**Kick-off: inspection robot for data centres**

Data centre operators pay people to walk the cold aisles every few hours, reading lamps and feeling for hot racks. They have asked us for a wheeled robot that does the round alone. We plan 100 a year.

**The round**
- Racks are 2,200 mm tall, with lamps from 200 mm above the floor. It reads lamps and surface temperatures from the middle of a 1,200 mm aisle.
- It logs the room air's temperature, humidity, dust and smoke, not its own heat.
- It patrols at 0.5 m/s for 8 hours on a charge, at 24 V and 130 W on average.

**The building**
- Doors are 2,000 mm high; cable trays hang at 2,500 mm.
- It turns round within an 800 mm circle.
- It crosses 5 mm sills and 5 degree ramps. Floor tiles are 600 mm square; it must stop before one that has been lifted.
- The dock is given: two sprung pads, 70 mm apart, 150 mm above the floor, 29 V and 20 A.

**People**
- Target mass 70 kg.
- It stays upright under a push of 150 N at 1,200 mm, and its cameras survive a knock of 150 N.
- After a stop or loss of power it stands still, on a ramp too, and nothing drops. One person can then push it away on the level with 50 N.
- Nothing that comes down may press a hand with more than 150 N.
- The battery comes out without opening the upper body.
- It shows the operator's name on a board of at least 400 x 200 mm, visible above the machine.

**Our means**
We have machining, assembly and electronics in house. Regular suppliers cover castings, forgings, extrusions, welding, sheet work, moulding, forming, printing, gears, springs and coating.

**Design reasoning**

## What the aisle asks

From the middle of the aisle the rack face is 600 mm away. The cameras must see lamps between 200 and 2,200 mm, past the robot's own body, yet the whole machine must pass a 2,000 mm door. That conflict sets the layout.

I work the loads with the mass that the design reaches, 79.5 kg or 780 N:

- Ramp of 5 degrees: 780 x sin 5° = 68 N.
- Sill of 5 mm under a 50 mm castor: push = 15/20 of the wheel's load. With about 167 N on the leading castor, that is 125 N.
- Knock on the raised cameras: 150 N, 877 mm above the middle of the lift's guide blocks, or 132 N m.

## Choices that the limits settle

| Choice | Alternative | At the brief's limits | Taken |
|---|---|---|---|
| Eye height | fixed at 1,430 | the shoulder hides the rack below about 830 | lift of 500, eyes at 1,430 to 1,930 |
| | fixed at 1,930 | top of head at 2,017, over the door | |
| Drive axle | 200 behind the middle | nose 499 from the turning centre: circle of 998 | in the middle: circle of 651 |
| Drive wheels | rigid | hang 11 clear at the foot of a ramp | sprung, 16 down and 10 up |
| Lift nut | fixed to the column | can press down with the motor's 600 N peak | column only lies on it: 98 N |

From 1,930, the line to a lamp at 200 passes 68 mm above the shoulder's outer edge. The thermal lens sits 19 below the tilt axis and keeps 33. Both need about 71 degrees of downward tilt; I give 75. A lamp at 2,200 needs 24 degrees up.

## Wheels that keep their grip

Two 170 mm hub motors stand 440 apart. Six castors carry the rest, one near each corner and one each in nose and tail.

Each motor's axle is clamped in a milled block that slides on two 12 mm rods. A spring over each rod is squeezed from 78 to 60 at 5 N/mm, so it gives 90 N. Four springs and 9 kg of drive units put 4 x 90 + 88 = 448 N on the tyres. At a friction of 0.6 that grips with about 270 N.

At the foot of a ramp the wheels sink 11 mm. Their load falls to 4 x 35 + 88 = 228 N and their grip to 137 N, still twice the 68 N needed.

Rated thrust is 2 x 5 / 0.085 = 118 N, enough for the ramp. The sill's 125 N needs some of the 235 N peak.

Laser sensors under the deck look 45 degrees outward, five ahead and three astern. Their beams meet the floor at least 166 mm beyond the end castor's pivot. The middle ones reach 234; their sensors sit higher, so that the battery can slide out below. The outer two are 488 apart, so a 600 mm opening cannot lie between them unseen. The brakes give 2 x 6 / 0.085 = 141 N and stop the robot in 70 mm on the level.

## A head that comes down by its own weight

Column, head and pods weigh 10 kg. A 16 mm ball screw of 10 mm lead raises them at 100 mm/s, which is 600 rpm. The rated 300 N needs 0.53 N m at 90% efficiency, from a 2 N m stepper with a power-off brake. The motor stands beside the screw and drives it through 1:1 spur gears.

The shelf under the column rests on the nut. If something holds the head up, the nut runs on down two pins, a sensor loses it, and the stop circuit opens. The nut has 20 mm of overrun.

One 15 mm rail with two blocks guides the column. The knock puts 132 / 0.066 = 2 kN on each block. The mast's foot takes 150 x 760 / 880 = 130 N, which bends the mast by 95 N m at the lower block, 730 mm higher; at a window there, 91 mm of 10 mm plate remain, so it sees 63 MPa.

## Pan, tilt and the leads through them

Both axes use a 0.55 N m stepper and a toothed belt.

- **Pan, 5:1, rated 2 N m.** I estimate 0.1 kg m² for the head; reaching 60 degrees/s in half a second takes 0.2 N m. Two 40 x 52 bearings carry it on a hollow spindle.
- **Tilt, 4:1, rated 1.5 N m.** The pods weigh 1.5 kg. Even 50 mm off balance they ask 0.74 N m. Two 20 x 32 bearings carry the hollow cross shaft.

Pan stops at 175 degrees each way, so the leads twist in the column and no slip ring is needed. They run through a chain to a plug on the carriage, up the column and through the spindle's 22 mm bore to a board in the head. From there the leads of cameras and lamp pass through the tilt shaft's 14 mm bore.

## Making 100 a year

| Pieces | Material | Process | What it asks of the shape |
|---|---|---|---|
| Body covers | ABS | vacuum forming | open sides, draft, no undercuts; one tool for front and rear where they match |
| Camera pods, torso lugs | PC-ABS, ABS | injection moulding | one pod for both sides; 12 equal lugs a robot |
| Head housing, neck, cradles, other bosses | PA12 | nylon powder printing | free shapes |
| Base plate | steel S235 | laser, tapped | flat, 6 thick, weight kept low |
| Deck, top plate, trays, battery guard | aluminium 5052-H32 | laser, guard bent | 90 degree bends |
| Mast | aluminium 6061-T6 | laser, drilled | flat plate |
| Carriage, shelf, axle blocks, yoke | aluminium 6061-T6 | milling | true faces and edge holes |
| Uprights | aluminium 6063-T6 | sawn profile | straight, with slots |
| Column, collar, hubs | aluminium 6061-T6 | turning | round |
| Pan spindle | aluminium 7075-T6 | turning | round, bearing seats |
| Lift gears | steel C45 | hobbing, broaching | hub and keyway |
| Charging contacts | brass C360, nickelled | turning | round with one flat |

A formed wall varies, so the bosses bonded to the covers lie in 1.5 mm of elastic adhesive, set in a nest from the outer face. Most of their screws have 1 mm of float to set the seams.

I buy the hub motors, castors, rail, ball screw, bearings, belts, steppers, drivers, cameras, lidar, sonars, computer and the 24 V 50 Ah battery.

## Stopping, and being pushed away

Two stop buttons at the rear open a safety relay. It drops the drives' supply and lets the wheel and lift brakes close. A release switch feeds the wheel brakes from a small standby battery, so a dead robot can still be moved.

The air sensor has its own sealed inlet at 790. Warm air leaves 240 and more above it.

## Building and opening it

The base is built up from its plate. The lift is built on its mast and set on the deck with the uprights; this frame then closes the base. Trays and harness follow, then the finished head, then the covers from the bottom up, except that the rear base cover follows the skirts.

For the battery, the rear base cover (four screws), contact block (two) and battery stop (two) come off. Unplugged, it then slides out by its handle.

## Check against the brief

- **Lamps from 200 to 2,200:** met for sight lines. The lowest are read steeply; legibility is to be tested, and so are surface temperatures taken at that angle.
- **Air readings free of own heat:** to be tested.
- **0.5 m/s:** met, 337 degrees/s on an 85 mm radius.
- **8 hours at 130 W:** to be tested; 1,040 Wh of a nominal 1,200.
- **Door and trays:** met, 1,765 lowered and 2,265 raised, over the name board's disc.
- **800 circle:** met, 651.
- **Sills and ramps:** ramp met; at its crest the body stands on the corner castors, and the wheels want 148 x tan 2.5° = 6.5 mm of upward travel and have 10; sill to be tested, as the castor load is an estimate.
- **Lifted tile:** met driving straight on the level, at any angle to the tiles; not shown down a ramp. With an assumed 96 mm for the sensors' and brakes' delay, a stop takes 70 + 96 = 166 mm on the level and 136 + 96 = 232 down a ramp, which leaves 2. The delay has to be measured, and the robot must go down ramps more slowly. Without the middle beams an opening met corner first would be seen too late; they look 234 mm past the end castor's pivot, in its own track. A corner castor has at least 240 mm ahead, but only 220 astern, so the controller must take the robot down ramps nose first. Turning on the spot: missed in a narrow strip. The corner castors sweep √(220² + 148²) = 265 mm out, but the outer beams have searched only 244 to each side; the wider base must cure this too.
- **Dock:** met for place, contacts 70 apart and 150 up. The 20 A pass a 30 A fuse and a 50 A diode; how warm the contacts get is to be tested.
- **70 kg:** missed, 79.5. Less weight tips sooner: can the buyer live with this and a little more?
- **150 N push at 1,200:** missed. 780 x 202 / 1,200 = 131 N with the castors swung inward, and nearer 120 once the body heels. A wider base must cure it, with every tipping edge 202 x 165 / 120 = 278 mm out, a tenth over the need because the 120 is an estimate. The 800 circle just holds that with the castors evenly spread, but the wheels' travel must be worked out anew, and the floor beams must move out with the castors, whose pivots then stand (278 + 18) / cos 30° = 342 from the middle: the outer beams from 244 to beyond the 342 that the castors sweep in a turn, the middle ones from 482 to beyond 342 + 232 = 574 ahead and astern. Already 100 N at the shoulder heels it by an estimated 1.5 degrees.
- **150 N knock:** to be tested; the mast is safe, as even three times its 63 MPa, at the edge of a screw hole, stays under the 240 at which it yields; the plastic head is unproven. A steady push on the raised cameras tips the robot at 780 x 202 / 1,930 = 82 N. The wider base gives only 780 x 278 / 1,930 = 112 N, less the heel, so the controller must keep the head up only for reading, and the name board must warn on both faces not to lean on it; neither is in the model yet. How long a knock of 150 N may last before the robot tips has to be worked out before release.
- **Standing still:** met for the wheels, not shown for the lift. A ramp asks 2.9 of each wheel brake's 6 N m; the lift asks 0.16 N m of its brake, whose torque has yet to be specified, with enough to stop the head on its way down. Pan and tilt have no brakes; whether the pods nod when the power fails is to be tested, and if they do, they need balancing or a brake.
- **50 N to push away:** to be tested; I expect 25.
- **150 N coming down:** met at rest, 98 N; the blow as the head lands at 100 mm/s is to be tested.
- **Battery access:** met.
- **Name board:** met, 478 x 241.

Two weak spots remain. There is no bumper and no obstacle sensor above the base, so a server pulled out at chest height is noticed only on contact. Sensors on the torso must watch the full height all round and stop the robot in time; their number and places have to be worked out. And going up, the lift can push with 600 N. A slipping clutch must hold it to 98 + 150 = 248 N, leaving 150 N on a hand; it has to find room beside the gears and still carry the head.

## Not yet safe to stand among people

The model that follows has neither the wider base, nor the torso's obstacle sensors, nor the lift's clutch. These three, the other changes, sums and tests still open above, and the buyer's answer on the weight, hold up its release.

design.py (build123d, millimetres) builds the pieces and their assembly, and ends with product, the parts list, where each made piece names the folder of its shop programs. Its other words: bodies: what moves as one, the first standing still; joins: how the copies of a body hold; joints: a tree, each at 0 in the pose drawn; stops: copies that meet at the end of a range; couples: gears, screws, belts and cables; rolls: how it runs on the floor; springs: their two ends; cables: drawn only; order: each copy with the way it comes from, and how far; show: about six seconds of the product at work; along: threaded on before the wire is fixed; yearly: how many are made in a year; spec: the ratings, loads, sizes and flows of such a product; drives: what moves each axis; tools: tool points with their payload; unit: two parts of one bought reducer or screw. Part 1 of 5:

FILE: design.py
"""Data centre inspection robot: two hub wheels, a lifting column and a pan and tilt head under formed covers."""

import functools
import math
from collections import namedtuple

from build123d import *


# ---------------------------------------------------------------- sizes: covers
WALL, SEAM, DRAFT = 3, 1, 1
GLUE, BOND = 0.1, 0.2  # bond lines on the tool side of a cover and on a trimmed edge
Gauge = namedtuple("Gauge", "sheet wall")  # of a formed cover: the stock ABS sheet, and the mean wall that it draws down to
LOWER_GAUGE, RING_GAUGE, REAR_GAUGE, WHEEL_GAUGE = Gauge(6, 2.6), Gauge(8, 3.2), Gauge(5, 3), Gauge(4, 2.8)
SKIRT_GAUGE, PANEL_GAUGE, SIDE_GAUGE = Gauge(5, 2.7), Gauge(6, 2.7), Gauge(4, 3)
LUG_BED = 1.5  # the bosses lie in a bed of polyurethane adhesive, which takes up 1 more or less of wall
HEM_Z, SLOT_Z0, CROWN_Z, SLOT_Z1, RING_Z = 25, 164, 176, 202, 297
SLOT_DRAFT, LIP_R = 2, 6
BASE_SEAM_Y, SIDE_SEAM_Y = 180, 120  # where the side covers begin
# A plan is a nose arc, a hollow, a corner and a flank arc: the nose's y, radius and half angle, the hollow's radius and turn, the corner's radius
BASE_PLAN = (299, 325, 42, 58, 37, 12)  # the rear repeats the front
RING_PLAN = (285, 311, 42, 42, 32, 14)
WAIST_PLAN = (208, 270, 44.5, 42, 2, 14)
FLANK_TOP_PLAN = (166, *WAIST_PLAN[1:])
FLANK_ANGLE, FLANK_Z0, FLANK_Z1 = 15, 1110, 1200
RING_CROWN, SKIRT_FLARE, FLANK_CURL = 2, 2.8, 2.5  # powers of the curves between the plans
BAND_Z, BAND_H, BAND_DEPTH, BAND_ANGLE, BAND_SLOPE = 104, 22, 2, 38, 35
SONAR_D, SONAR_ANGLES = 14, (-28, 0, 28)
LIDAR_Y, LIDAR_D, LIDAR_NOTCH = -230, 86, 90
TRIM_Z, TRIM_H, TRIM_W, TRIM_PROUD = 588, 12, 14, 1
PANEL_Z, PANEL_X, PANEL_DRAFT, PANEL_EDGE_R = 601, 189, 1.5, 16
SHOULDER_Z, SHOULDER_R, SHOULDER_SLOPE = 1137, 100, 4
SHIELD_Y, SHIELD_PLAN_R, SHIELD_Z, SHIELD_W, SHIELD_TOP_R, SHIELD_DRAFT = 213, 600, 890, 158, 108, 2
SHIELD_EDGE_R, SHIELD_ROOT_R = 8, 3
BUTTON_Z, BUTTON_D, BEZEL_D, BUTTON_THREAD = 980, 50, 57, 22
FORK_W, FORK_GAP, FORK_DROP, FORK_PROUD = 28, 16, 32, 7  # the forked clip at the foot of the bezel
PLACARD_Z, PLACARD_H, PLACARD_ANGLE, PLACARD_T = 683, 150, 63, 0.5
SIDE_X0, SIDE_X1, SIDE_W, SIDE_Z = 190, 230, 212, 1215
SIDE_DRAFT, SIDE_TOP_SLOPE, SIDE_CORNER_R, SIDE_EDGE_R, SIDE_ROOT_R = 8, 22, 36, 14, 2
PANEL_HOLE, STOP_Z, STOP_ANGLE = 22.3, 1045, 27  # IEC 60947 holes for 22 mm buttons; two stop buttons at the rear
RELEASE_Z = 925  # the switch that frees the wheel brakes, under the main switch at the rear
VENT_L, VENT_W, VENT_X, VENT_Z = 22, 6, range(-54, 55, 36), range(1030, 1129, 14)  # warm air leaves high up by the rear shield
INTAKE_Z, INTAKE_D, INTAKE_PCD = 790, 8, 20  # the air sensor's own inlet, well under the vents
LUG_W, LUG_H, LOW_LUG_H, LUG_REACH, LUG_ANGLE, FLOAT_HOLE = 36, 16, 19, 10, 38, 6  # bonded bosses; their screws have 1 of float, to set the seams
LOW_LUG_AT, REAR_LUG_R, HIGH_LUG_R, SIDE_LUG_AT, WHEEL_LUG_AT, FOOT_LUG_Y = (229, -162), 305, 293, (244, 108), (245, 22), -186
TORSO_LUG_Z, TORSO_LUG_T, TORSO_LUG_H, SPACER_HOLE, PAD_D = (572, 660, 1090), 4, 28, 22, 14

# ---------------------------------------------------------------- sizes: base, all
PLATE_Z, PLATE_T, PLATE_INSET, DECK_Z, DECK_T = 65, 6, 8, 285, 5
PLATE_TOP, DECK_TOP = PLATE_Z + PLATE_T, DECK_Z + DECK_T
EDGE_BREAK = 0.3
POST_AT, POST_D = (205, 135), 20
TRACK, WHEEL_D, WHEEL_W, DRUM_D, AXLE_D, AXLE_FLAT = 440, 170, 50, 140, 16, 6.5  # 6.5 inch hub motor
AXLE_Z, DROOP, BUMP = WHEEL_D / 2, 16, 10  # the foot of a ramp of 5 degrees takes 11 of the droop
CASTOR_AT, END_CASTOR_Y = (TRACK / 2, 148), 248  # one in each corner, one in the nose, one in the tail: as far out as they can swivel inside the covers
CASTOR_D, CASTOR_TRAIL, CASTOR_PLATE, CASTOR_PLATE_T, CASTOR_HOLES = 50, 18, 60, 2.5, 46
ROD_X, ROD_Y, ROD_D, ROD_HEAD_D, BUSH_D = 169, 46, 12, 19, 16
BLOCK_W, BLOCK_L, BLOCK_H, BLOCK_RISE, SADDLE_L, SADDLE_H, CAP_T, CAP_SCREWS = 42, 124, 40, 10, 60, 6, 15, (12, 19)
# Springs of 5 N/mm and 90 N each: the tyres carry 450 N and grip with 270, and the castors keep 335 N, of which the leading one takes 125 N of push over a sill of 5
SPRING_D, SPRING_WIRE, SPRING_COILS, SPRING_FITTED, SPRING_FREE = 26, 2.8, 10, 60, 78
BRIDGE_W, BRIDGE_T, BUMP_D = 30, 6, 24
BLOCK_Z = AXLE_Z + BLOCK_RISE
BRIDGE_Z, BUMP_T = BLOCK_Z + BLOCK_H + SPRING_FITTED, BLOCK_Z - DROOP - PLATE_TOP
BATTERY, BATTERY_Y, PAD_T = (216, 260, 162), -46, 3
BATTERY_PLAY, BATTERY_PAD_T, BATTERY_PAD_FITTED = (2, 3), 6, 4.5  # to each side and above; the rear stop presses it forward through the pad
GUARD_L, GUARD_Y, GUARD_SCREWS = 200, -42, (123, 80)
SHEET_T, MOTOR_CABLE_WAY = 1.5, (120, 24)  # sheet is bent to a radius of its thickness; inner end and width of the notch for a hub motor's cable
SLOT_WALL_W, SLOT_WALL_H, FOOT_L, FOOT_SCREW, SLOT_WALL_SCREWS, SLOT_WALL_NOTCH = 506, 140, 20, 12, (-105, -35, 35, 105), (192, 22)
STOP_W, STOP_H, STOP_T, STOP_FOOT, STOP_SCREW, STOP_SLOT, STOP_SCREWS = 120, 40, 3, 32, 19, 6, (-45, 45)
LIDAR_Z, LIDAR_SCREWS, LIDAR_LEG, LIDAR_FOOT_SCREWS, LIDAR_BRACKET_L = 140, 20, 46, (57, 20), 60
CONTACT_X, CONTACT_Z, CONTACT_D, CONTACT_Y, CONTACT_L, CONTACT_SCREWS = 35, 150, 20, 255, 45, (50, 232)
CONTACT_NECK, CONTACT_NECK_L, CONTACT_NECK_THREAD, CONTACT_FLAT, CONTACT_LEDGE = 12, 18, 13, (8.5, 6), 4  # M12 x 1; the flat's distance from the axis, and its length
DROP_ANGLES, REAR_DROP_ANGLES, DROP_AT, DROP_SLOPE, DROP_WINDOW = (-29, -17, 17, 29), (-29, 29), (278, 225), 45, 14  # round the nose; radius and height
DROP_BRACKET_W, DROP_LEG_R, DROP_SCREWS, BARREL_D, BARREL_NUT = 28, 291, (255, 8), 12, (18, 6)
MIDDLE_DROP_AT, MIDDLE_LEG_R, MIDDLE_SCREWS = (252, 256), 265, (277, 8)  # in the middle of nose and tail, high enough for the battery to slide out below
FUSE_AT, LOGIC_FUSE_AT, CHARGE_FUSE_AT, DIODE_AT = (157, 108), (152, 140), (-157, 108), (-150, 138)  # beside the battery, which slides out to the rear when cover, contact block and stop are off
DECK_CABLES, DECK_CABLE_D = ((-124, 0), (124, 0), (-122, -135), (122, -135), (-8, 58), (-22, 135)), 30
DECK_WINDOWS, DRIVER_NOTCH = ((-205, 62), (205, 62), (-205, -62), (205, -62)), 14  # notches let a straight driver down to the low lugs
WHEEL_DRIVER_AT, IMU_AT, LIFT_FUSE_AT, CONTACTOR_AT, SECOND_CONTACTOR_AT, LIMITER_AT = (0, -10), (0, -135), (68, -135), (135, 150), (55, 150), (-85, 150)
RELEASE_BATTERY_AT, BRAKE_RELAY_AT = (92, -188), (-70, -180)

# ---------------------------------------------------------------- sizes: torso frame and lift, all
UPRIGHT_AT, PROFILE, PROFILE_SLOT, PROFILE_LIP, PROFILE_DEPTH = (140, 75), 30, 8, 2.2, 9  # 30 x 30 profile, slot 8
TOP_Z, TOP_T, TOP_PLATE = 1170, 6, (316, 186)
FRAME_X, FRAME_Y = UPRIGHT_AT[0] + PROFILE / 2, UPRIGHT_AT[1] + PROFILE / 2
SPACER_L, SPACER_FLATS, SPACER_SPIGOT, SPACER_STUD = SIDE_X1 - SIDE_GAUGE.wall - PAD_T - FRAME_X, 17, 13, (20, 8)  # the stud's length, and how far it stands out
STROKE, LEAD = 500, 10
MAST_X0, MAST_X1, MAST_Y, MAST_T, MAST_END_SCREWS = -48, 123, 75, 10, (-32, 38, 85)
MAST_WINDOWS = ((85, 388, 58, 62), (65, 590, 76, 180), (65, 810, 76, 200), (65, 1030, 76, 180))  # x, z, width, height
RAIL_Z, RAIL_L, RAIL_W, RAIL_H, RAIL_PITCH = 485, 640, 15, 15, 60  # size 15 rail, M4 at 60
RUNNER_Z, RUNNER, RUNNER_HOLES, RUNNER_THREAD = (520, 586), (34, 28, 61), 26, 5
SHELF_Z, SHELF_T, SHELF_BORE, SHELF_SCREWS, SHELF_PINS = 618, 12, 60, (-15, 3, 21), (-27, 36)
SHELF_TOP = SHELF_Z + SHELF_T
CARRIAGE_W, CARRIAGE_T, CARRIAGE_Y = 90, 10, MAST_Y - RUNNER[1]
GUSSET_X, GUSSET_T, GUSSET_TIP_Y, GUSSET_Z, GUSSET_LAND = 36, 10, -28, 520, 14  # two gussets tie the shelf to the carriage plate
GUSSET_SCREW_Y, GUSSET_SCREW_Z = (-18, 26), (530, 592)
SCREW_X, SCREW_Y, SCREW_D, NUT_D, NUT_PCD = 85, MAST_Y - 25, 16, 28, 38  # SFU1610 in BK12 and BF12 supports
# The nut only pushes: the shelf lies on its flange, and the head comes down by its own weight of 100 N. If something holds the head up, the nut runs on
# down two pins and leaves its sensor, which opens the stop circuit; from 100 mm/s that takes 10 of the overrun.
NUT_OVERRUN, NUT_PIN_D, NUT_PIN_THREAD, NUT_PIN_ANGLES, NUT_SENSOR_R, SENSOR_GAP, NUT_LEAD_AT = 20, 5, 8, (45, 225), 16.5, 1, (66, 14)
NUT_SENSOR_TAIL, NUT_LEAD_Z = 7, 5.5  # over the shelf; the sensor stays clear of the floating support while the top buffer gives
FIXED_Z, FLOATING_Z, SUPPORT_HOLES = 440, 1149, 23
GEAR_PLATE_Z, GEAR_PLATE_T, GEAR_PLATE_SCREWS = 420, 10, (-20, 12, 44)
GEAR_PLATE_TOP = GEAR_PLATE_Z + GEAR_PLATE_T
MODULE, TEETH, BACKLASH, GEAR_Z, GEAR_W, GEAR_HUB_D, GEAR_HUB_L, GEAR_HUB_ROOT = 1.5, 44, 0.1, GEAR_PLATE_Z - 1, 12, 26, 10, 1.5
KEYS, KEY_L, KEY_Z = {8: (2, 1.2, 1), 10: (3, 1.8, 1.4)}, 12, 8  # DIN 6885 by shaft: width, depth in the shaft and in the hub; its middle, from the hub's end
LIFT_MOTOR_Y, LIFT_MOTOR_HOLES, LIFT_MOTOR_PILOT = SCREW_Y - MODULE * TEETH, 47.14, 38.1  # NEMA 23
BUFFER_D, BUFFER_H, BUFFER_STUD, TOP_BUFFER_AT = 25, 40, 18, (82, -8)
LIMIT_X, LIMIT_Z = -36, (476, 1112)
FOOT_FLANGE, FOOT_H, FOOT_PCD, FOOT_SCREW_Z, FOOT_SCREW_ANGLES = 4, 26, 87, 16, (0, 180, 270)
GUIDE_D, GUIDE_FLANGE_D, GUIDE_FLANGE_T, GUIDE_H, GUIDE_PCD, WIPER_T = 122, 146, 8, 30, 134, 4
ANCHOR_L, ANCHOR_SCREWS, ANCHOR_Z, STRAP_Z, CHAIN_D = CARRIAGE_Y - CARRIAGE_T, 24, 553, 810, 16
HOLDER_Z = 586  # the head's lead hangs down the column, and is plugged in on the carriage
DUCT, DUCT_WALL, DUCT_MOUTH, DUCT_Z = (70, 30, 15), 1.5, 10, 618  # takes the fixed leads past the outside of the chain's loop
TRAY_T, TRAY_W, FRONT_TRAY_Z, REAR_TRAY_Z, TRAY_EDGE = 4, 304, (335, 905), (700, 880), 15
LIFT_DRIVER_AT, CONVERTER_AT, POWER_BOARD_AT, RELAY_AT = (60, 400), (-70, 400), (-45, 533), (78, 540)  # x and z on the front tray
COMPUTER_AT, SWITCH_AT, ROUTER_AT = (0, 700), (-57, 850), (70, 850)
TRAY_WINDOW_RIM = 12  # the front tray is cut out behind its larger units
TRAY_CABLES, TRAY_CABLE_D = ((-105, DUCT_Z), (87, 466)), 34
CHAMBER_AT, CHAMBER, CHAMBER_PORT, SPEAKER_AT = (25, INTAKE_Z), (140, 76, 60), 38, (-92, 790)
BOARD_T, STANDOFF_L, POWER_BOARD, POWER_BOARD_HOLES = 1.6, 10, (130, 120), (60, 55)
PLUG_PITCH, PLUG_ROW, PLUG_SIDE = 14, 51, 57  # the power board's sockets: one row toward the base, one toward the top, the others at the sides
POWER_PLUGS = {
    **{name: ((k - 3.5) * PLUG_PITCH, -PLUG_ROW) for k, name in enumerate(("supply", "converter", "rear sonars", "left drop", "rear drop", "front sonars", "right drop", "lidar"))},
    **{name: (x, PLUG_ROW) for name, x in (("head", -46), ("nut", -31), ("low limit", -18), ("high limit", -5), ("air", 8), ("fan", 20), ("button", 34), ("computer", 49))},
    **{name: (PLUG_SIDE, y) for name, y in (("relay", 29), ("drives", 12), ("brake", -2), ("dock", -17), ("release", -30))},
    "battery": (-PLUG_SIDE, 15), "charge": (-PLUG_SIDE, 29),
}

# ---------------------------------------------------------------- sizes: neck and head
COLUMN_D, COLUMN_WALL = 110, 4
COLLAR_D, COLLAR_Z0, COLLAR_Z1, COLLAR_WEB, COLLAR_SCREW_Z, COLLAR_SCREW_ANGLES = 127, 1288, 1310, 6, 1298, (270, 30, 150)
NECK_D, NECK_TOP, NECK_SCREW_Z, NECK_SCREW_ANGLES = 120, (134, 112), 1335, (245, 295, 90)  # round below; its width and depth under the chin
TILT_Z, HOUSING_X, POD_X, BROW = 1430, 75, 76, 4
OVAL_X = 56  # the head's ends are half ellipses from here outward
# The head from front to back: y, half width, half height
HEAD_ROWS = ((-72, 165, 72), (-66, 172, 78), (-55, 178, 84), (-35, 181, 87), (-5, 181, 87), (25, 180, 86), (50, 174, 83), (68, 164, 76), (80, 152, 66))
FACE_Y, BACK_Y = HEAD_ROWS[0][0], HEAD_ROWS[-1][0]
EYE_RIM, EYE_T, EYE_RIBS, RIB_T = 3, 3, (-50, 0, 50), 1.2
POD_COVE_R = 3  # inside a pod, where the back meets the shell
DAY_LENS, HEAT_LENS, LAMP_LENS = (-116, -7, 70), (114, -19, 58), (113, 33, 38)  # x, z from the tilt axis, diameter
SIGN_X0, SIGN_X1, SIGN_Z0, SIGN_Z1, SIGN_R, SIGN_T = -218, 260, 1508, 1749, 68, 5
SIGN_TAB = (140, 1370)  # width and lower end of the tab that is taped to the head
DISC_X, DISC_Z, DISC_D, DISC_T = -175, 1700, 130, 3

# ---------------------------------------------------------------- sizes: inside the head, all
PAN_RANGE, TILT_RANGE = (-175, 175), (-75, 90)  # 75 down takes in the foot of a rack from the middle of the aisle
PAN_STOP_W, TILT_STOP_R, TILT_STOP_D, TILT_OVERRUN = 4.6, 45, 10, 2  # a rib in the neck; a peg on each cradle, in a slot of the housing
PAN_BEARING, TILT_BEARING = (40, 52, 7), (20, 32, 7)  # 6808 and 6804, of clearance C3 because both rings are pressed
PAN_SEAT_D, TILT_SEAT_D = PAN_BEARING[1] - 0.02, TILT_BEARING[1] - 0.02  # N7
PAN_JOURNAL_D, TILT_JOURNAL_D, SHAFT_END_D = PAN_BEARING[0] + 0.01, TILT_BEARING[0] + 0.01, TILT_BEARING[0] - 0.03  # k5, and f7 under pulley and hubs
PAN_BEARING_Z, PAN_SHOULDER_D = (1323, 1348), 43
SPINDLE_PILOT, SPINDLE_FLANGE_D, SPINDLE_FLANGE_T, SPINDLE_PCD, SPINDLE_NOSE_D, SPINDLE_BORE, SPINDLE_TOP = 36, 60, 7, 51, 30, 22, 1396
HUB_D, HUB_BORE, HUB_FLANGE_D, HUB_FLANGE_T, HUB_PILOT, HUB_PCD, HUB_SCREW_ANGLES = 62, 48, 80, 6, 58, 70, (90, 210, 330)
FLOOR_Z, FLOOR_T, FLOOR_Y0, FLOOR_Y1, STOP_PIN_R = 1355, 6, -48, 60, 52.5
FLOOR_TOP = FLOOR_Z + FLOOR_T
CHEEK_X, CHEEK_T, CHEEK_Y, CHEEK_FOOT_Y, CHEEK_TOP, CHEEK_SCREW_Y = 40, 10, 59, 46, 1502, 36
HOUSING_SCREWS = ((24, -58), (10, 64))  # y to each side, z from the tilt axis
HEAD_VENT_W, HEAD_VENT_X, HEAD_VENTS = 3, range(-56, 57, 8), ((1, 14, 50), (-1, 60, 76))  # in the back housing: above or below, from y to y
BELT_PITCH, BELT_W, BELT_T, MOTOR_TEETH, PAN_TEETH, TILT_TEETH = 2, 9, 1, 16, 80, 64  # 2GT
PAN_CENTRES, TILT_CENTRES, TILT_MOTOR_ANGLE, TENSION = 47.7, 51.7, 45, 2  # belts of 200 and 188
STEPPER, STEPPER_L, STEPPER_HOLES, STEPPER_PILOT, STEPPER_SHAFT, STEPPER_THREAD = 42, 48, 31, 22, 5, 4.5  # NEMA 17
PAN_BELT_Z, PAN_MOTOR_Z, TILT_BELT_X = 1370, 1388, 58  # the lower or inner edge of the pulleys' teeth
MOTOR_BRIDGE_LEG, MOTOR_BRIDGE_FOOT, MOTOR_BRIDGE_SCREWS = 24, 39, (34, (34, 54))
PAN_READER_Y, TILT_READER_Z, READER_SCREWS = -35, -24, 9
SHAFT_SHOULDER_D, SHAFT_BORE, SHAFT_X, SHAFT_FLAT, SHAFT_WINDOW = 23, 14, 82, 9, (48, 10)
POD_HUB_X, POD_HUB_L, POD_HUB_D, POD_HUB_PILOT, POD_HUB_PCD, POD_HUB_ANGLES = 70, 10, 42, 25, 33, (0, 120, 240)
CRADLE_X, POD_SCREWS = POD_HUB_X + POD_HUB_L, (88, 30)
DAY_CAMERA, HEAT_CAMERA, CAMERA_Y, CAMERA_SCREWS = (46, 88, 56), (40, 48, 40), -50, (13, (-40, -12))
HEAD_BOARD, HEAD_BOARD_Z, HEAD_BOARD_HOLES = (100, 96), 1432, (CHEEK_X + CHEEK_T / 2, 43)
HEAD_PLUGS = {"supply": (-12, 27), "day link": (3, 27), "heat link": (14, 27), "day": (-27, 27), "heat": (27, 27), "pan reader": (0, 41), "lamp": (27, 41), "tilt reader": (-29, -39), "pan motor": (-12, -39), "tilt motor": (22, -39)}


# ---------------------------------------------------------------- places and holes
UP, DOWN, LEFT, RIGHT, FRONT, BACK = (0, 0, 1), (0, 0, -1), (-1, 0, 0), (1, 0, 0), (0, -1, 0), (0, 1, 0)
ON_FLOOR = (Align.CENTER, Align.CENTER, Align.MIN)
PITCH = {2.5: 0.45, 3: 0.5, 4: 0.7, 5: 0.8, 6: 1, 8: 1.25}
CLEARANCE = {3: 3.4, 4: 4.5, 5: 5.5, 6: 6.6, 8: 9}
LEAD_IN = 0.4
Holes = namedtuple("Holes", "kind d depth places pitch", defaults=[None])  # places: z points out of the hole


def tan(degrees):
    return math.tan(math.radians(degrees))


def polar(r, degrees):
    return r * math.cos(math.radians(degrees)), r * math.sin(math.radians(degrees))


def corners(x, y, centre=(0, 0)):
    return [(centre[0] + i * x, centre[1] + j * y) for j in (-1, 1) for i in (-1, 1)]


def circle_of(d, angles=(45, 135, 225, 315), centre=(0, 0)):
    return [(centre[0] + polar(d / 2, a)[0], centre[1] + polar(d / 2, a)[1]) for a in angles]


def facing(way, *points):
    return [Plane(p, z_dir=way).location for p in points]


def above(z, points):
    return [Pos(x, y, z) for x, y in points]


def below(z, points):
    return [Pos(x, y, z) * Rot(180, 0, 0) for x, y in points]


def radial(r, z, angles):
    return [Rot(0, 0, a) * Pos(r, 0, z) * Rot(0, 90, 0) for a in angles]


def within(frames, places):
    return [frame * place for frame in frames for place in places]


def clear(d, depth, places):
    return Holes("through", CLEARANCE[d], depth, places)


def floating(depth, places):
    return Holes("through", FLOAT_HOLE, depth, places)


def tapped(d, depth, places, pitch=None):
    return Holes("tapped", d, depth, places, pitch or PITCH[d])


def blind(d, depth, places):
    """Tapped to this depth, and drilled three pitches further."""
    return Holes("blind", d, depth, places, PITCH[d])


def drill(*groups):
    """Takes the holes out of the part that is being built."""
    for holes in groups:
        with Locations(*holes.places):
            with Locations((0, 0, -holes.depth)):
                Cylinder(holes.d / 2, holes.depth, align=ON_FLOOR, mode=Mode.SUBTRACT)
            if holes.kind == "blind":
                with Locations((0, 0, -holes.depth - 3 * holes.pitch)):
                    Cylinder((holes.d - holes.pitch) / 2, holes.depth, align=ON_FLOOR, mode=Mode.SUBTRACT)


def turned(*points):
    """The half section, in (radius, z), of a piece that is round about z."""
    with BuildSketch(Plane.XZ) as section:
        with BuildLine():
            Polyline(*points, close=True)
        make_face()
    return section.sketch


def tube_section(d, bore, z0, z1, edge=LEAD_IN):
    r, b = d / 2, bore / 2
    inside = [(b + edge, z1), (b, z1 - edge), (b, z0 + edge), (b + edge, z0)] if bore else [(0, z1), (0, z0)]
    return turned((r - edge, z0), (r, z0 + edge), (r, z1 - edge), (r - edge, z1), *inside)


def tube(d, bore, z0, z1, edge=0.2):
    with BuildPart() as part:
        revolve(tube_section(d, bore, z0, z1, edge), Axis.Z)
    return part.part


def folded(line, t=SHEET_T):
    """The section, in (x, z), of a sheet that is bent at each corner of its middle line."""
    points = [Vector(p) for p in line]
    ways = [(b - a).normalized() for a, b in zip(points, points[1:])]
    sides = [Vector(-w.Y, w.X) for w in ways]
    shifts = [side * t / 2 for side in (sides[0], *((a + b) / (1 + a.dot(b)) for a, b in zip(sides, sides[1:])), sides[-1])]
    with BuildSketch(Plane.XZ) as section:
        with BuildLine():
            Polyline(*(p + s for p, s in zip(points, shifts)), *(p - s for p, s in zip(points[::-1], shifts[::-1])), close=True)
        make_face()
        for k in range(1, len(points) - 1):
            inward = shifts[k] * math.copysign(1, ways[k - 1].cross(ways[k]).Z)
            fillet(section.vertices().sort_by_distance(points[k] - inward)[0], 2 * t)
            fillet(section.vertices().sort_by_distance(points[k] + inward)[0], t)
    return section.sketch


def hat(leg, foot, height):
    """The middle line of a bridge on two feet, with its underside at z = 0."""
    low, high = SHEET_T / 2, height - SHEET_T / 2
    return [(-foot, low), (-leg, low), (-leg, high), (leg, high), (leg, low), (foot, low)]


def angle(height, foot=FOOT_L, t=SHEET_T):
    """The middle line of an upright whose back is at x = 0, with its foot toward +x."""
    return [(t / 2, height), (t / 2, t / 2), (foot, t / 2)]


def between(x=(-400, 400), y=(-400, 400), z=(-400, 1800)):
    """All that lies between these planes."""
    return Solid.make_box(x[1] - x[0], y[1] - y[0], z[1] - z[0], Plane((x[0], y[0], z[0])))


HERE, HALF_TURN = Location(), Rot(0, 0, 180)
BOTH = (HERE, HALF_TURN)  # right and left, or front and rear
STANDING = Rot(90, 0, 0)  # a plate's x stays, its y points up and its face to the front
NOSE_AXIS = Pos(0, BASE_PLAN[1] - BASE_PLAN[0])
WAIST_AXIS = Pos(0, WAIST_PLAN[1] - WAIST_PLAN[0])
HEAD = Pos(0, 0, TILT_Z)
SIDEWAYS = Plane.YZ.location  # x to the rear, y up, z to the right


# ---------------------------------------------------------------- standard parts
HEADS = {  # head diameter, head height, key size
    "ISO4762": {3: (5.5, 3, 2.5), 4: (7, 4, 3), 5: (8.5, 5, 4), 6: (10, 6, 5), 8: (13, 8, 6)},
    "ISO7380": {3: (5.7, 1.65, 2), 4: (7.6, 2.2, 2.5), 5: (9.5, 2.75, 3), 6: (10.5, 3.3, 4)},
    "ISO10642": {4: (8.96, 2.48, 2.5), 6: (13.44, 3.72, 4)},
    "ISO4026": {3: (3, 0, 1.5), 4: (4, 0, 2), 6: (6, 0, 3)},
}
CAP, BUTTON, SUNK, GRUB = HEADS
SUNK_DEPTH = 0.2  # under the face


@functools.cache
def make_screw(standard, d, length):
    head_d, head_h, key = HEADS[standard][d]
    r, big, tip = d / 2, head_d / 2, 0.12 * d
    head = {CAP: [(r, 0), (big, 0), (big, 0.9 * head_h), (0.9 * big, head_h), (0, head_h)],
            BUTTON: [(r, 0), (big, 0), (big, 0.15 * head_h), (0.9 * big, 0.4 * head_h), (0.42 * big, head_h), (0, head_h)],
            SUNK: [(r, -head_h), (big, 0), (0, 0)], GRUB: [(r, 0), (0, 0)]}[standard]
    with BuildPart() as part:
        revolve(turned((0, -length), (r - tip, -length), (r, tip - length), *head), Axis.Z)
        with BuildSketch(Plane.XY.offset(head[-1][1])):
            RegularPolygon(key / 2, 6, major_radius=False)
        extrude(amount=-0.45 * d, mode=Mode.SUBTRACT)
    return part.part


@functools.cache
def make_insert(d):
    return tube(d + 1, d, -INSERT_L[d], 0, 0.1)


MOTOR_WASHER, LARGE_WASHER, CONTACT_WASHER = (7, 3.2, 0.5), (12, 4.3, 1), (15, 5.3, 1.2)  # ISO 7089 M3, DIN 9021 M4 and M5
WAVE_WASHER = (24, 13, 0.5)


@functools.cache
def make_washer(d, bore, thickness):
    return tube(d, bore, 0, thickness, 0.05)


@functools.cache
def make_dowel(d, length):
    return tube(d, 0, 0, length, d / 10)


@functools.cache
def make_inner_ring(bore, d, width):
    return tube(bore + 0.32 * (d - bore), bore, 0, width)


@functools.cache
def make_outer_ring(bore, d, width):
    """With the balls and the shields."""
    race, shield = bore / 2 + 0.16 * (d - bore) + 0.05, d / 2 - 0.16 * (d - bore)
    with BuildPart() as part:
        revolve(turned((race, 0.3), (shield, 0.3), (shield, 0), (d / 2, 0), (d / 2, width), (shield, width), (shield, width - 0.3), (race, width - 0.3)), Axis.Z)
    return part.part


@functools.cache
def make_slot_nut(d):
    """For slot 8, with a sprung ball that keeps it where it is put; z = 0 is the profile's face."""
    with BuildPart() as part:
        with BuildSketch(Plane.XZ):
            half = [(3.9, -0.4), (3.9, -PROFILE_LIP), (7.5, -PROFILE_LIP), (7.5, -5), (5, -7.5)]
            Polygon(*[(-x, z) for x, z in half], *half[::-1], align=None)
        extrude(amount=10, both=True)
        with Locations((0, 6.5, 2 - PROFILE_DEPTH)):
            Sphere(2)
        drill(tapped(d, 8, [HERE]))
    return part.part


@functools.cache
def make_standoff(d, flats, length, stud):
    """A hexagon spacer with a stud below and a tapped hole above."""
    with BuildPart() as part:
        with BuildSketch():
            RegularPolygon(flats / 2, 6, major_radius=False)
        extrude(amount=length)
        add(tube(d, 0, -stud, 1, 0.4))
        drill(tapped(d, 2 * d, [Pos(0, 0, length)]))
    return part.part


@functools.cache
def make_buffer():
    with BuildPart() as part:
        add(tube(BUFFER_D, 0, 0, BUFFER_H, 2))
        add(tube(6, 0, -BUFFER_STUD, 1, 0.5))
    return part.part


GROMMET_WALL, BARREL_TAIL = 1.5, 16


@functools.cache
def make_grommet(hole, sheet):
    """Its head lies on z = 0, and its barb snaps in under the sheet."""
    r, bore = hole / 2, hole / 2 - GROMMET_WALL
    with BuildPart() as part:
        revolve(turned((bore, 1), (bore + 0.5, 1.5), (r + 1, 1.5), (r + GROMMET_WALL, 1), (r + GROMMET_WALL, 0), (r, 0), (r, -sheet), (r + 0.5, -sheet), (r - 0.5, -sheet - 2), (bore, -sheet - 2)), Axis.Z)
    return part.part


@functools.cache
def make_barrel_sensor(d, nose, tail=BARREL_TAIL):
    """Threaded from its hexagon, which bears at z = 0, to its sensing face."""
    with BuildPart() as part:
        with BuildSketch():
            RegularPolygon(0.75 * d, 6, major_radius=False)
        extrude(amount=4)
        add(tube(d, 0, -nose, tail, 0.5))
    return part.part


@functools.cache
def make_hexagon_nut(d, flats, thickness):
    with BuildPart() as part:
        with BuildSketch():
            RegularPolygon(flats / 2, 6, major_radius=False)
            Circle(d / 2, mode=Mode.SUBTRACT)
        extrude(amount=thickness)
    return part.part


EYE_D, EYE_SHEET, EYE_BARREL = 12, 1, (6, 10, 19)  # a cable lug for 6 mm2: the barrel's diameter, and where it begins and ends


@functools.cache
def make_cable_eye():
    d, start, stop = EYE_BARREL
    with BuildPart() as part:
        with BuildSketch():
            Circle(EYE_D / 2)
            Rectangle(d - 1, start + 1, align=(Align.CENTER, Align.MIN))
            Circle(CONTACT_WASHER[1] / 2, mode=Mode.SUBTRACT)
        extrude(amount=EYE_SHEET)
        add(Pos(0, 0, d / 2 - 0.2) * Rot(-90, 0, 0) * tube(d, 0, start, stop))
    return part.part


def key_seat(shaft):
    """The middle of a keyway's floor, z outward along +x."""
    return Pos(shaft / 2 - KEYS[shaft][1], 0, 0) * SIDEWAYS


@functools.cache
def make_key(shaft):
    with BuildPart() as part:
        with BuildSketch():
            SlotOverall(KEY_L, KEYS[shaft][0], rotation=90)
        extrude(amount=KEYS[shaft][0])
    return part.part


# The hub motor lies about z, with the middle of its tyre at z = 0 and its axle toward -z.
STATOR_D, STATOR_W, HUB_BEARING, HUB_BEARING_Z, DRUM_BORE = 104, 22, (17, 35, 10), (-24, 12), 120
BRAKE_D, BRAKE_W, BRAKE_GAP, STATOR_HUB_D = 70, 14, 0.3, 22
AXLE_END, AXLE_SHOULDER = [ROD_X + side * BLOCK_W / 2 - TRACK / 2 for side in (-1, 1)]


@functools.cache
def make_hub_stator():
    with BuildPart() as part:
        with BuildSketch():
            Circle(STATOR_D / 2)
            with PolarLocations(STATOR_D / 2, 27):
                Rectangle(24, 2.5, mode=Mode.SUBTRACT)
        extrude(amount=STATOR_W / 2, both=True)
        drill(Holes("through", BRAKE_D, BRAKE_W, [Pos(0, 0, STATOR_W / 2)]))
        hub = STATOR_HUB_D / 2
        seat, inner, outer = HUB_BEARING[0] / 2, HUB_BEARING_Z[0] + HUB_BEARING[2], HUB_BEARING_Z[1]
        revolve(turned((4, AXLE_END), (AXLE_D / 2 - 0.5, AXLE_END), (AXLE_D / 2 - 0.02, AXLE_END + 0.5), (AXLE_D / 2 - 0.02, AXLE_SHOULDER), (seat, AXLE_SHOULDER), (seat, inner), (hub, inner),
                       (hub, outer), (seat, outer), (seat, outer + HUB_BEARING[2]), (0, outer + HUB_BEARING[2]), (0, inner), (4, inner)), Axis.Z)
        add(between(y=(-AXLE_D, -AXLE_FLAT), z=(AXLE_END, AXLE_SHOULDER)), mode=Mode.SUBTRACT)
    return part.part


@functools.cache
def make_hub_winding():
    """The coil heads on one side of the stator."""
    with BuildPart() as part:
        with BuildSketch():
            Circle(STATOR_D / 2 - 12)
            Circle(STATOR_D / 2 - 15, mode=Mode.SUBTRACT)
            with PolarLocations(STATOR_D / 2 - 8, 27, 180 / 27):
                RectangleRounded(12, 7, 2)
        extrude(amount=4)
    return part.part


@functools.cache
def make_hub_brake():
    """Coil, springs and armature, in a pocket of the stator; without current the springs press the armature on the disc."""
    return tube(BRAKE_D, STATOR_HUB_D, STATOR_W / 2 - BRAKE_W, STATOR_W / 2)


@functools.cache
def make_hub_brake_disc():
    with BuildPart() as part:
        add(tube(BRAKE_D, BRAKE_D - 18, STATOR_W / 2 + BRAKE_GAP, WHEEL_W / 2 - 4))
        add(make_hub_drum(), mode=Mode.SUBTRACT)
    return part.part


@functools.cache
def make_hub_magnets():
    """Thirty magnets in their steel ring."""
    with BuildPart() as part:
        with BuildSketch():
            Circle(DRUM_BORE / 2)
            RegularPolygon(STATOR_D / 2 + 0.6, 30, major_radius=False, mode=Mode.SUBTRACT)
        extrude(amount=STATOR_W / 2 + 1, both=True)
    return part.part


@functools.cache
def make_hub_drum():
    seat, half = HUB_BEARING[1] / 2, WHEEL_W / 2
    with BuildPart() as part:
        revolve(turned((DRUM_BORE / 2, 5 - half), (DRUM_D / 2, 5 - half), (DRUM_D / 2, half - 2), (DRUM_BORE / 2, half - 2), (seat + 8, half + 1), (0, half + 1), (0, half - 2), (seat, half - 2),
                       (seat, HUB_BEARING_Z[1]), (seat + 5, HUB_BEARING_Z[1]), (seat + 8, half - 5), (DRUM_BORE / 2, half - 7)), Axis.Z)
    return part.part


@functools.cache
def make_hub_cover():
    seat, half = HUB_BEARING[1] / 2, WHEEL_W / 2
    with BuildPart() as part:
        revolve(turned((10, -half - 1), (seat + 8, -half - 1), (seat + 14, 2 - half), (DRUM_D / 2, 2 - half), (DRUM_D / 2, 5 - half), (DRUM_BORE / 2, 5 - half), (DRUM_BORE / 2, 7 - half),
                       (seat + 8, 7 - half), (seat + 5, 11 - half), (seat, 11 - half), (seat, HUB_BEARING_Z[0]), (10, HUB_BEARING_Z[0])), Axis.Z)
        with Locations((0, 0, -half)), PolarLocations((DRUM_D + DRUM_BORE) / 4, 6):
            Cylinder(3.5, 2, align=ON_FLOOR)
    return part.part


@functools.cache
def make_hub_bearing():
    return tube(HUB_BEARING[1], HUB_BEARING[0] + 0.04, 0, HUB_BEARING[2])


@functools.cache
def make_tyre():
    with BuildPart() as part:
        with BuildSketch(Plane.XZ) as section:
            with Locations((DRUM_D / 2, 0)):
                Rectangle((WHEEL_D - DRUM_D) / 2, WHEEL_W, align=(Align.MIN, Align.CENTER))
            fillet(section.vertices().group_by(Axis.X)[-1], 8)
        revolve(axis=Axis.Z)
    return part.part


@functools.cache
def make_castor_plate():
    with BuildPart() as part:
        with BuildSketch(Plane.XY.offset(PLATE_Z)):
            RectangleRounded(CASTOR_PLATE, CASTOR_PLATE, 6)
        extrude(amount=-CASTOR_PLATE_T)
        add(tube(40, 0, CASTOR_D + 6, PLATE_Z - 1, 1))
        add(tube(10, 0, CASTOR_D + 2, PLATE_Z - 1))
        drill(clear(6, CASTOR_PLATE_T, above(PLATE_Z, corners(CASTOR_HOLES / 2, CASTOR_HOLES / 2))))
    return part.part


CASTOR_AXLE = Pos(0, CASTOR_TRAIL, CASTOR_D / 2) * SIDEWAYS


@functools.cache
def make_castor_fork():
    top = CASTOR_D + 6
    with BuildPart() as part:
        with BuildSketch(Plane.YZ):
            Polygon((-14, top), (-14, top - 5), (CASTOR_TRAIL - 5, CASTOR_D / 2 - 7), (CASTOR_TRAIL + 8, CASTOR_D / 2 - 7), (CASTOR_TRAIL + 8, CASTOR_D / 2 + 6), (14, top), align=None)
        extrude(amount=13.5, both=True)
        add(between(x=(-11, 11), z=(0, top - 3)), mode=Mode.SUBTRACT)
        add(tube(40, 0, top - 3, top))
        drill(Holes("through", 10.1, 3, [Pos(0, 0, top)]))
        add(CASTOR_AXLE * tube(7.9, 0, -15, 15))
    return part.part


@functools.cache
def make_castor_wheel():
    with BuildPart() as part:
        Cylinder(CASTOR_D / 2, 20)
        fillet(part.edges().filter_by(GeomType.CIRCLE), 4)
        add(tube(16, 0, -10.8, 10.8))
        Hole(4)
    return part.part


@functools.cache
def make_bush():
    return tube(BUSH_D + 0.03, ROD_D, 0, BLOCK_H)  # r7


def make_battery():
    with BuildPart() as part:
        Box(*BATTERY, align=ON_FLOOR)
        fillet(part.edges().filter_by(Axis.Z), 8)
        with Locations((0, BATTERY[1] / 2, BATTERY[2] - 40)):  # keyed socket: plus, minus, charge and data
            Box(70, 28, 20)
        with BuildSketch(Plane.XY.offset(BATTERY[2] / 2)):  # its handle
            with Locations((0, BATTERY[1] / 2)):
                RectangleRounded(120, 80, 16)
                RectangleRounded(100, 60, 6, mode=Mode.SUBTRACT)
        extrude(amount=8, both=True)
    return part.part


def make_lidar():
    with BuildPart() as part:
        revolve(turned((0, 0), (LIDAR_D / 2, 0), (LIDAR_D / 2, 33), (LIDAR_D / 2 - 3, 35), (LIDAR_D / 2 - 7, 35), (LIDAR_D / 2 - 11, 53), (LIDAR_D / 2 - 13, 55), (0, 55)), Axis.Z)
        drill(tapped(3, 8, below(0, corners(LIDAR_SCREWS, LIDAR_SCREWS))))
    return part.part


SONAR_L = 16


@functools.cache
def make_sonar():
    with BuildPart() as part:
        revolve(turned((0, 0.5), (SONAR_D / 2 - 0.5, 0.5), (SONAR_D / 2, 0), (SONAR_D / 2, -WALL - 0.5), (SONAR_D / 2 + 1, -WALL - 0.5), (SONAR_D / 2 + 1, -SONAR_L), (0, -SONAR_L)), Axis.Z)
    return part.part


Case = namedtuple("Case", "length width height fins sockets")  # sockets: the sides, +1 or -1 in y, that carry a row of plugs
EAR, EAR_T = 10, 3
CASES = {
    "Fuse holder": Case(70, 26, 28, 0, ()), "Charge fuse": Case(70, 26, 28, 0, ()), "Charge diode": Case(44, 26, 20, 0, ()),
    "Wheel driver": Case(130, 97, 31, 9, (-1, 1)), "Inertial unit": Case(40, 40, 16, 0, (1,)), "Contactor": Case(50, 44, 52, 0, (-1, 1)),
    "Second contactor": Case(50, 44, 52, 0, (-1, 1)), "Inrush limiter": Case(50, 40, 24, 5, (-1,)), "Logic fuse": Case(40, 20, 24, 0, ()), "Lift fuse": Case(40, 20, 24, 0, ()),
    "Lift driver": Case(98, 76, 34, 7, (1,)), "Converter": Case(74, 74, 32, 7, (-1, 1)), "Safety relay": Case(45, 90, 72, 0, (-1, 1)), "Computer": Case(180, 120, 55, 15, (-1, 1)),
    "Network switch": Case(120, 64, 26, 0, (-1,)), "Router": Case(84, 64, 26, 0, (-1,)), "Air sensor": Case(52, 42, 22, 0, (1,)), "Speaker": Case(50, 50, 24, 0, ()),
    "Release battery": Case(90, 36, 42, 0, (1,)), "Brake relay": Case(62, 30, 22, 0, (-1, 1)),
}
SOCKET_L, SOCKET_Z = 6, 9


def ears(name, centre=(0, 0)):
    case = CASES[name]
    x = (case.length + EAR) / 2
    return corners(x, case.width / 2 - EAR, centre) if case.width > 90 else [(centre[0] - x, centre[1]), (centre[0] + x, centre[1])]


def make_case(name):
    """A cased unit on two screw ears, with its cooling fins and keyed sockets."""
    case = CASES[name]
    with BuildPart() as part:
        with BuildSketch():
            RectangleRounded(case.length + 2 * EAR, case.width, 3)
        extrude(amount=EAR_T)
        with BuildSketch():
            RectangleRounded(case.length, case.width, 3)
        extrude(amount=case.height)
        if case.fins:
            with Locations((0, 0, case.height)), GridLocations(case.length / (case.fins + 1), 1, case.fins, 1):
                Box(5, case.width, 12, mode=Mode.SUBTRACT)
        for side in case.sockets:
            with Locations((0, side * case.width / 2, SOCKET_Z)), GridLocations(18, 1, int(case.length // 20), 1):
                Box(15, 2 * SOCKET_L, 10)
        if name == "Router":
            with Locations(*[(x, case.width / 2, case.height / 2) for x in (-28, 28)]):
                Cylinder(4.5, 110, rotation=(-90, 0, 0), align=ON_FLOOR)
        if name == "Speaker":
            with Locations((0, 0, case.height)):
                Cone(6, 21, 7, align=(Align.CENTER, Align.CENTER, Align.MAX), mode=Mode.SUBTRACT)
        drill(clear(4, EAR_T, above(EAR_T, ears(name))))
    return part.part


FAN, FAN_T, FAN_HOLES = 40, 10, 32


def make_fan():
    with BuildPart() as part:
        with BuildSketch():
            RectangleRounded(FAN, FAN, 4)
            Circle(FAN / 2 - 1.5, mode=Mode.SUBTRACT)
            Circle(9)
            with PolarLocations(FAN / 4 + 3.5, 7):
                Rectangle(13, 1.5, rotation=20)
        extrude(amount=FAN_T)
        drill(clear(3, FAN_T, above(FAN_T, corners(FAN_HOLES / 2, FAN_HOLES / 2))))
    return part.part


SWITCH_L = 40


@functools.cache
def make_switch_body(bezel_d, well_d):
    """A 22 mm panel switch: bezel in front of z = 0, threaded barrel and contact block behind."""
    with BuildPart() as part:
        revolve(turned((0, 1.5), (well_d / 2, 1.5), (well_d / 2, 4), (bezel_d / 2 - 1, 4), (bezel_d / 2, 3), (bezel_d / 2, 0), (BUTTON_THREAD / 2, 0), (BUTTON_THREAD / 2, -18),
                       (9.5, -18), (9.5, -SWITCH_L), (0, -SWITCH_L)), Axis.Z)
    return part.part


@functools.cache
def make_switch_nut():
    with BuildPart() as part:
        with BuildSketch():
            RegularPolygon(13, 6, major_radius=False)
            Circle(BUTTON_THREAD / 2, mode=Mode.SUBTRACT)
        extrude(amount=-4)
    return part.part


def make_cable_duct():
    """An open duct; its lips keep the leads in."""
    length, width, depth = DUCT
    with BuildPart() as part:
        with BuildSketch(Plane.YZ):
            with Locations((0, depth / 2)):
                RectangleRounded(width, depth, DUCT_WALL)
                Rectangle(width - 2 * DUCT_WALL, depth - 2 * DUCT_WALL, mode=Mode.SUBTRACT)
                Rectangle(DUCT_MOUTH, depth, align=(Align.CENTER, Align.MIN), mode=Mode.SUBTRACT)
        extrude(amount=length / 2, both=True)
        drill(clear(4, DUCT_WALL, above(DUCT_WALL, ANCHOR_EARS)))
    return part.part


NECK_THREAD, NECK_BARREL, NECK_TAIL, NECK_FLANGE, NECK_PLUG_L = 23, 20, 26, 3, 55  # an M23 connector; its socket is set in a 20 hole


def make_neck_socket():
    """Its flange bears at z = 0."""
    with BuildPart() as part:
        add(tube(NECK_THREAD + 3, 0, 0, NECK_FLANGE))
        add(tube(NECK_THREAD, 0, 1, NECK_FLANGE + 10))
        add(tube(NECK_BARREL, 0, -NECK_TAIL, 1, 0.5))
    return part.part


def make_neck_plug():
    with BuildPart() as part:
        add(tube(NECK_THREAD - 1, 0, 0, NECK_PLUG_L, 2))
        add(tube(NECK_THREAD + 4, 0, 0, 18, 1))
        drill(tapped(NECK_THREAD, 10, below(0, [(0, 0)]), 1))
    return part.part


def dome(d, z0, z1, rise, stem_d):
    with BuildPart() as part:
        with BuildSketch(Plane.XZ):
            with BuildLine():
                Polyline((0, z1 + rise), (0, 1.5), (stem_d / 2, 1.5), (stem_d / 2, z0), (d / 2, z0), (d / 2, z1))
                TangentArc((0, z1 + rise), (d / 2, z1), tangent=(1, 0))
            make_face()
        revolve(axis=Axis.Z)
    return part.part


def make_button_cap():
    return dome(BUTTON_D, 2, 5, 3, BUTTON_THREAD)


def make_button_clip():
    with BuildPart() as part:
        with BuildSketch():
            Rectangle(FORK_W, FORK_DROP, align=(Align.CENTER, Align.MAX))
            Circle(BUTTON_D / 2 + 0.5, mode=Mode.SUBTRACT)
            with Locations((0, -BEZEL_D / 2)):
                Rectangle(FORK_GAP, FORK_DROP, align=(Align.CENTER, Align.MAX), mode=Mode.SUBTRACT)
        extrude(amount=FORK_PROUD)
        Cylinder(BEZEL_D / 2, 4, align=ON_FLOOR, mode=Mode.SUBTRACT)
    return part.part


@functools.cache
def make_stop_cap():
    return dome(40, 14, 21, 5, 18)


@functools.cache
def make_key_knob():
    with BuildPart() as part:
        add(tube(19, 0, 1.5, 7))
        with Locations((0, 0, 7)):
            Box(5, 18, 12, align=ON_FLOOR)
    return part.part


# ---------------------------------------------------------------- bought units of the lift and the head, all
RAIL_HOLES = [RAIL_Z + 20 + k * RAIL_PITCH for k in range(RAIL_L // RAIL_PITCH + 1)]
RAIL_SEAT = 9.7  # under the screw heads


def rail_section(play):
    """Seen from above, with the mast's face at y = 0."""
    w, h = RAIL_W / 2 + play, RAIL_H + play
    half = [(w, 0), (w, -5), (w - 2, -7), (w - 2, -9), (w, -11), (w, -h)]
    with BuildSketch() as section:
        Polygon(*[(-x, y) for x, y in half], *half[::-1], align=None)
    return section.sketch


def make_rail():
    with BuildPart() as part:
        extrude(rail_section(0), amount=RAIL_L, dir=UP)
        tops = facing(FRONT, *[(0, -RAIL_H, z - RAIL_Z) for z in RAIL_HOLES])
        drill(clear(4, RAIL_H, tops), Holes("through", 7.5, RAIL_H - RAIL_SEAT, tops))
    return part.part


RUNNER_SEATS = facing(FRONT, *[(x, -RUNNER[1], z) for x, z in corners(RUNNER_HOLES / 2, RUNNER_HOLES / 2)])


@functools.cache
def make_runner():
    with BuildPart() as part:
        add(between(x=(-RUNNER[0] / 2, RUNNER[0] / 2), y=(-RUNNER[1], -4.3), z=(-RUNNER[2] / 2, RUNNER[2] / 2)))
        extrude(rail_section(0.03), amount=RUNNER[2], both=True, mode=Mode.SUBTRACT)
        drill(tapped(4, RUNNER_THREAD, RUNNER_SEATS))
    return part.part


JOURNAL_D, JOURNAL_Z, TIP_D, FLAT, END_THREAD = 12, FIXED_Z + 30, 10, 0.5, 9
GEAR_L = GEAR_HUB_L + GEAR_W
TIP_Z = GEAR_Z - GEAR_L + 0.5  # short of the gear's face, so that the end screw draws the gear against the shoulder
NUT_FLANGE_T, LOCK_NUT_T, SUPPORT_EAR = 10, 8, 32.5
CLIP_Z, CLIP_GROOVE_D, CLIP_T = FLOATING_Z + 16, 9.6, 1  # DIN 471 for a 10 shaft

def make_ball_screw():
    """About z, at its heights in the robot; its ends are machined to order."""
    with BuildPart() as part:
        revolve(turned((0, TIP_Z), (TIP_D / 2 - 0.5, TIP_Z), (TIP_D / 2 - 0.01, TIP_Z + 0.5), (TIP_D / 2 - 0.01, GEAR_Z), (JOURNAL_D / 2, GEAR_Z),
                       (JOURNAL_D / 2, JOURNAL_Z), (SCREW_D / 2, JOURNAL_Z), (SCREW_D / 2, FLOATING_Z - 1), (TIP_D / 2, FLOATING_Z - 1), (TIP_D / 2, CLIP_Z), (CLIP_GROOVE_D / 2, CLIP_Z),
                       (CLIP_GROOVE_D / 2, CLIP_Z + CLIP_T + 0.1), (TIP_D / 2, CLIP_Z + CLIP_T + 0.1), (TIP_D / 2, CLIP_Z + 3), (0, CLIP_Z + 3)), Axis.Z)
        add(Pos(0, 0, GEAR_Z - KEY_Z) * key_seat(TIP_D) * make_key(TIP_D), mode=Mode.SUBTRACT)
        drill(tapped(4, END_THREAD, below(TIP_Z, [(0, 0)])))
    return part.part


def make_ball_nut():
    with BuildPart() as part:
        add(tube(48, 0, 0, NUT_FLANGE_T))
        add(between(y=(-20, 20)), mode=Mode.INTERSECT)
        add(tube(NUT_D - 0.02, 0, -47, 1, 0.5))
        Hole(SCREW_D / 2 + 0.03)
        drill(clear(5, NUT_FLANGE_T, above(NUT_FLANGE_T, circle_of(NUT_PCD, (0, 45, 135, 180, 225, 315)))))
    return part.part


NUT_PIN_L, NUT_PIN_HEAD = NUT_FLANGE_T + NUT_OVERRUN, (9, 4)


@functools.cache
def make_nut_pin():
    """A shoulder screw, its shoulder at z = 0."""
    with BuildPart() as part:
        add(tube(4, 0, -NUT_PIN_THREAD, 1, 0.4))
        Cylinder(NUT_PIN_D / 2, NUT_PIN_L, align=ON_FLOOR)
        add(tube(NUT_PIN_HEAD[0], 0, NUT_PIN_L, NUT_PIN_L + NUT_PIN_HEAD[1]))
        with BuildSketch(Plane.XY.offset(NUT_PIN_L + NUT_PIN_HEAD[1])):
            RegularPolygon(1.25, 6, major_radius=False)
        extrude(amount=-2.5, mode=Mode.SUBTRACT)
    return part.part


def support_seats(length):
    rows = (6, length - 6) if length > 20 else (length / 2,)
    return facing(FRONT, *[(x, MAST_Y - SCREW_Y - SUPPORT_EAR, z) for z in rows for x in (-SUPPORT_HOLES, SUPPORT_HOLES)])


def make_support(length):
    """The block of a BK12 (25 long) or BF12 (20 long) support, with its outer rings."""
    foot = MAST_Y - SCREW_Y
    with BuildPart() as part:
        add(between(x=(-30, 30), y=(foot - SUPPORT_EAR, foot), z=(0, length)))
        add(between(x=(-17, 17), y=(-18, 0), z=(0, length)))
        Hole(9.03)
        drill(clear(6, SUPPORT_EAR, support_seats(length)))
    return part.part


def make_fixed_rings():
    return tube(18, JOURNAL_D, 0, JOURNAL_Z - FIXED_Z)


def make_floating_ring():
    return tube(18, TIP_D, -1, CLIP_Z - FLOATING_Z)


def make_circlip():
    with BuildPart() as part:
        with BuildSketch():
            Circle(CLIP_GROOVE_D / 2 + 1.8)
            with Locations((-2, CLIP_GROOVE_D / 2 + 1), (2, CLIP_GROOVE_D / 2 + 1)):
                Circle(1.6)
                Circle(0.75, mode=Mode.SUBTRACT)
            Circle(CLIP_GROOVE_D / 2, mode=Mode.SUBTRACT)
            Rectangle(1, TIP_D, align=(Align.CENTER, Align.MIN), mode=Mode.SUBTRACT)
        extrude(amount=CLIP_T)
    return part.part


def make_screw_lock_nut():
    with BuildPart() as part:
        with BuildSketch():
            RectangleRounded(17, 17, 5)
            Circle(JOURNAL_D / 2, mode=Mode.SUBTRACT)
        extrude(amount=-LOCK_NUT_T)
    return part.part


LIFT_MOTOR_L, LIFT_MOTOR_FLANGE, LIFT_SHAFT, MOTOR_SHAFT_L = 136, 5, 8, 24
LIFT_SHAFT_L = GEAR_PLATE_TOP - GEAR_Z + GEAR_L  # right through its gear


def stepper_body(size, length, cut, pilot, shaft):
    """Face at z = 0, body behind it."""
    with BuildPart() as part:
        Box(size, size, length, align=(Align.CENTER, Align.CENTER, Align.MAX))
        chamfer(part.edges().filter_by(Axis.Z), cut)
        add(tube(pilot - 0.04, 0, -1, 1.5))
        drill(Holes("through", shaft + 0.1, 10, [Pos(0, 0, 1.5)]), Holes("through", size / 2 + 0.6, 0.55 * size, [Pos(0, 0, -8)]))
    return part.part


def rotor(size, shaft, out):
    with BuildPart() as part:
        add(tube(size / 2, 0, -7.8 - 0.55 * size, -8.2))
        add(tube(shaft - 0.02, 0, -9, out, 0.4))
    return part.part


def make_lift_stator():
    """With its encoder and its spring-applied brake."""
    with BuildPart() as part:
        add(stepper_body(57, LIFT_MOTOR_L - 46, 16, LIFT_MOTOR_PILOT, LIFT_SHAFT))
        with BuildSketch():
            RectangleRounded(57, 57, 4)
            Circle(LIFT_SHAFT, mode=Mode.SUBTRACT)
        extrude(amount=-LIFT_MOTOR_FLANGE)
        add(tube(54, 0, -LIFT_MOTOR_L, 47 - LIFT_MOTOR_L, 1))
        drill(clear(4, LIFT_MOTOR_FLANGE, above(0, corners(LIFT_MOTOR_HOLES / 2, LIFT_MOTOR_HOLES / 2))))
    return part.part


def make_lift_rotor():
    with BuildPart() as part:
        add(rotor(57, LIFT_SHAFT, LIFT_SHAFT_L))
        add(Pos(0, 0, GEAR_PLATE_TOP - GEAR_Z + KEY_Z) * key_seat(LIFT_SHAFT) * make_key(LIFT_SHAFT), mode=Mode.SUBTRACT)
        drill(tapped(4, END_THREAD, [Pos(0, 0, LIFT_SHAFT_L)]))
    return part.part


STEPPER_SEATS = above(0, corners(STEPPER_HOLES / 2, STEPPER_HOLES / 2))


@functools.cache
def make_stepper_stator():
    with BuildPart() as part:
        add(stepper_body(STEPPER, STEPPER_L, 4, STEPPER_PILOT, STEPPER_SHAFT))
        drill(tapped(3, STEPPER_THREAD, STEPPER_SEATS))
    return part.part


@functools.cache
def make_stepper_rotor():
    with BuildPart() as part:
        add(rotor(STEPPER, STEPPER_SHAFT, MOTOR_SHAFT_L))
        add(between(x=(STEPPER_SHAFT / 2 - FLAT, STEPPER_SHAFT), z=(5, MOTOR_SHAFT_L)), mode=Mode.SUBTRACT)
    return part.part


def tip_radius(teeth):
    return teeth * BELT_PITCH / math.pi / 2 - 0.25


Pulley = namedtuple("Pulley", "teeth bore hub_d hub_l")
MOTOR_PULLEY, TILT_PULLEY, PAN_PULLEY = Pulley(MOTOR_TEETH, STEPPER_SHAFT, 15, 6), Pulley(TILT_TEETH, TILT_BEARING[0], 32, 6), Pulley(PAN_TEETH, SPINDLE_NOSE_D, PAN_SHOULDER_D, PAN_BELT_Z - FLOOR_Z - 1)
GRUB_Z = -4  # the pulleys' set screws


@functools.cache
def make_pulley(pulley):
    """The teeth stand on z = 0 between two flanges; hub and set screw lie below."""
    r = tip_radius(pulley.teeth)
    with BuildPart() as part:
        with BuildSketch():
            Circle(r)
            with PolarLocations(r - 0.15, pulley.teeth):
                Circle(0.6, mode=Mode.SUBTRACT)
        extrude(amount=BELT_W + 1)
        for z in (-1, BELT_W + 1):
            add(tube(2 * r + 4, 0, z, z + 1))
        add(tube(pulley.hub_d, 0, -1 - pulley.hub_l, -0.5))
        Hole(pulley.bore / 2)
        drill(tapped(3, pulley.hub_d / 2, radial(pulley.hub_d / 2, GRUB_Z, (0,))))
    return part.part
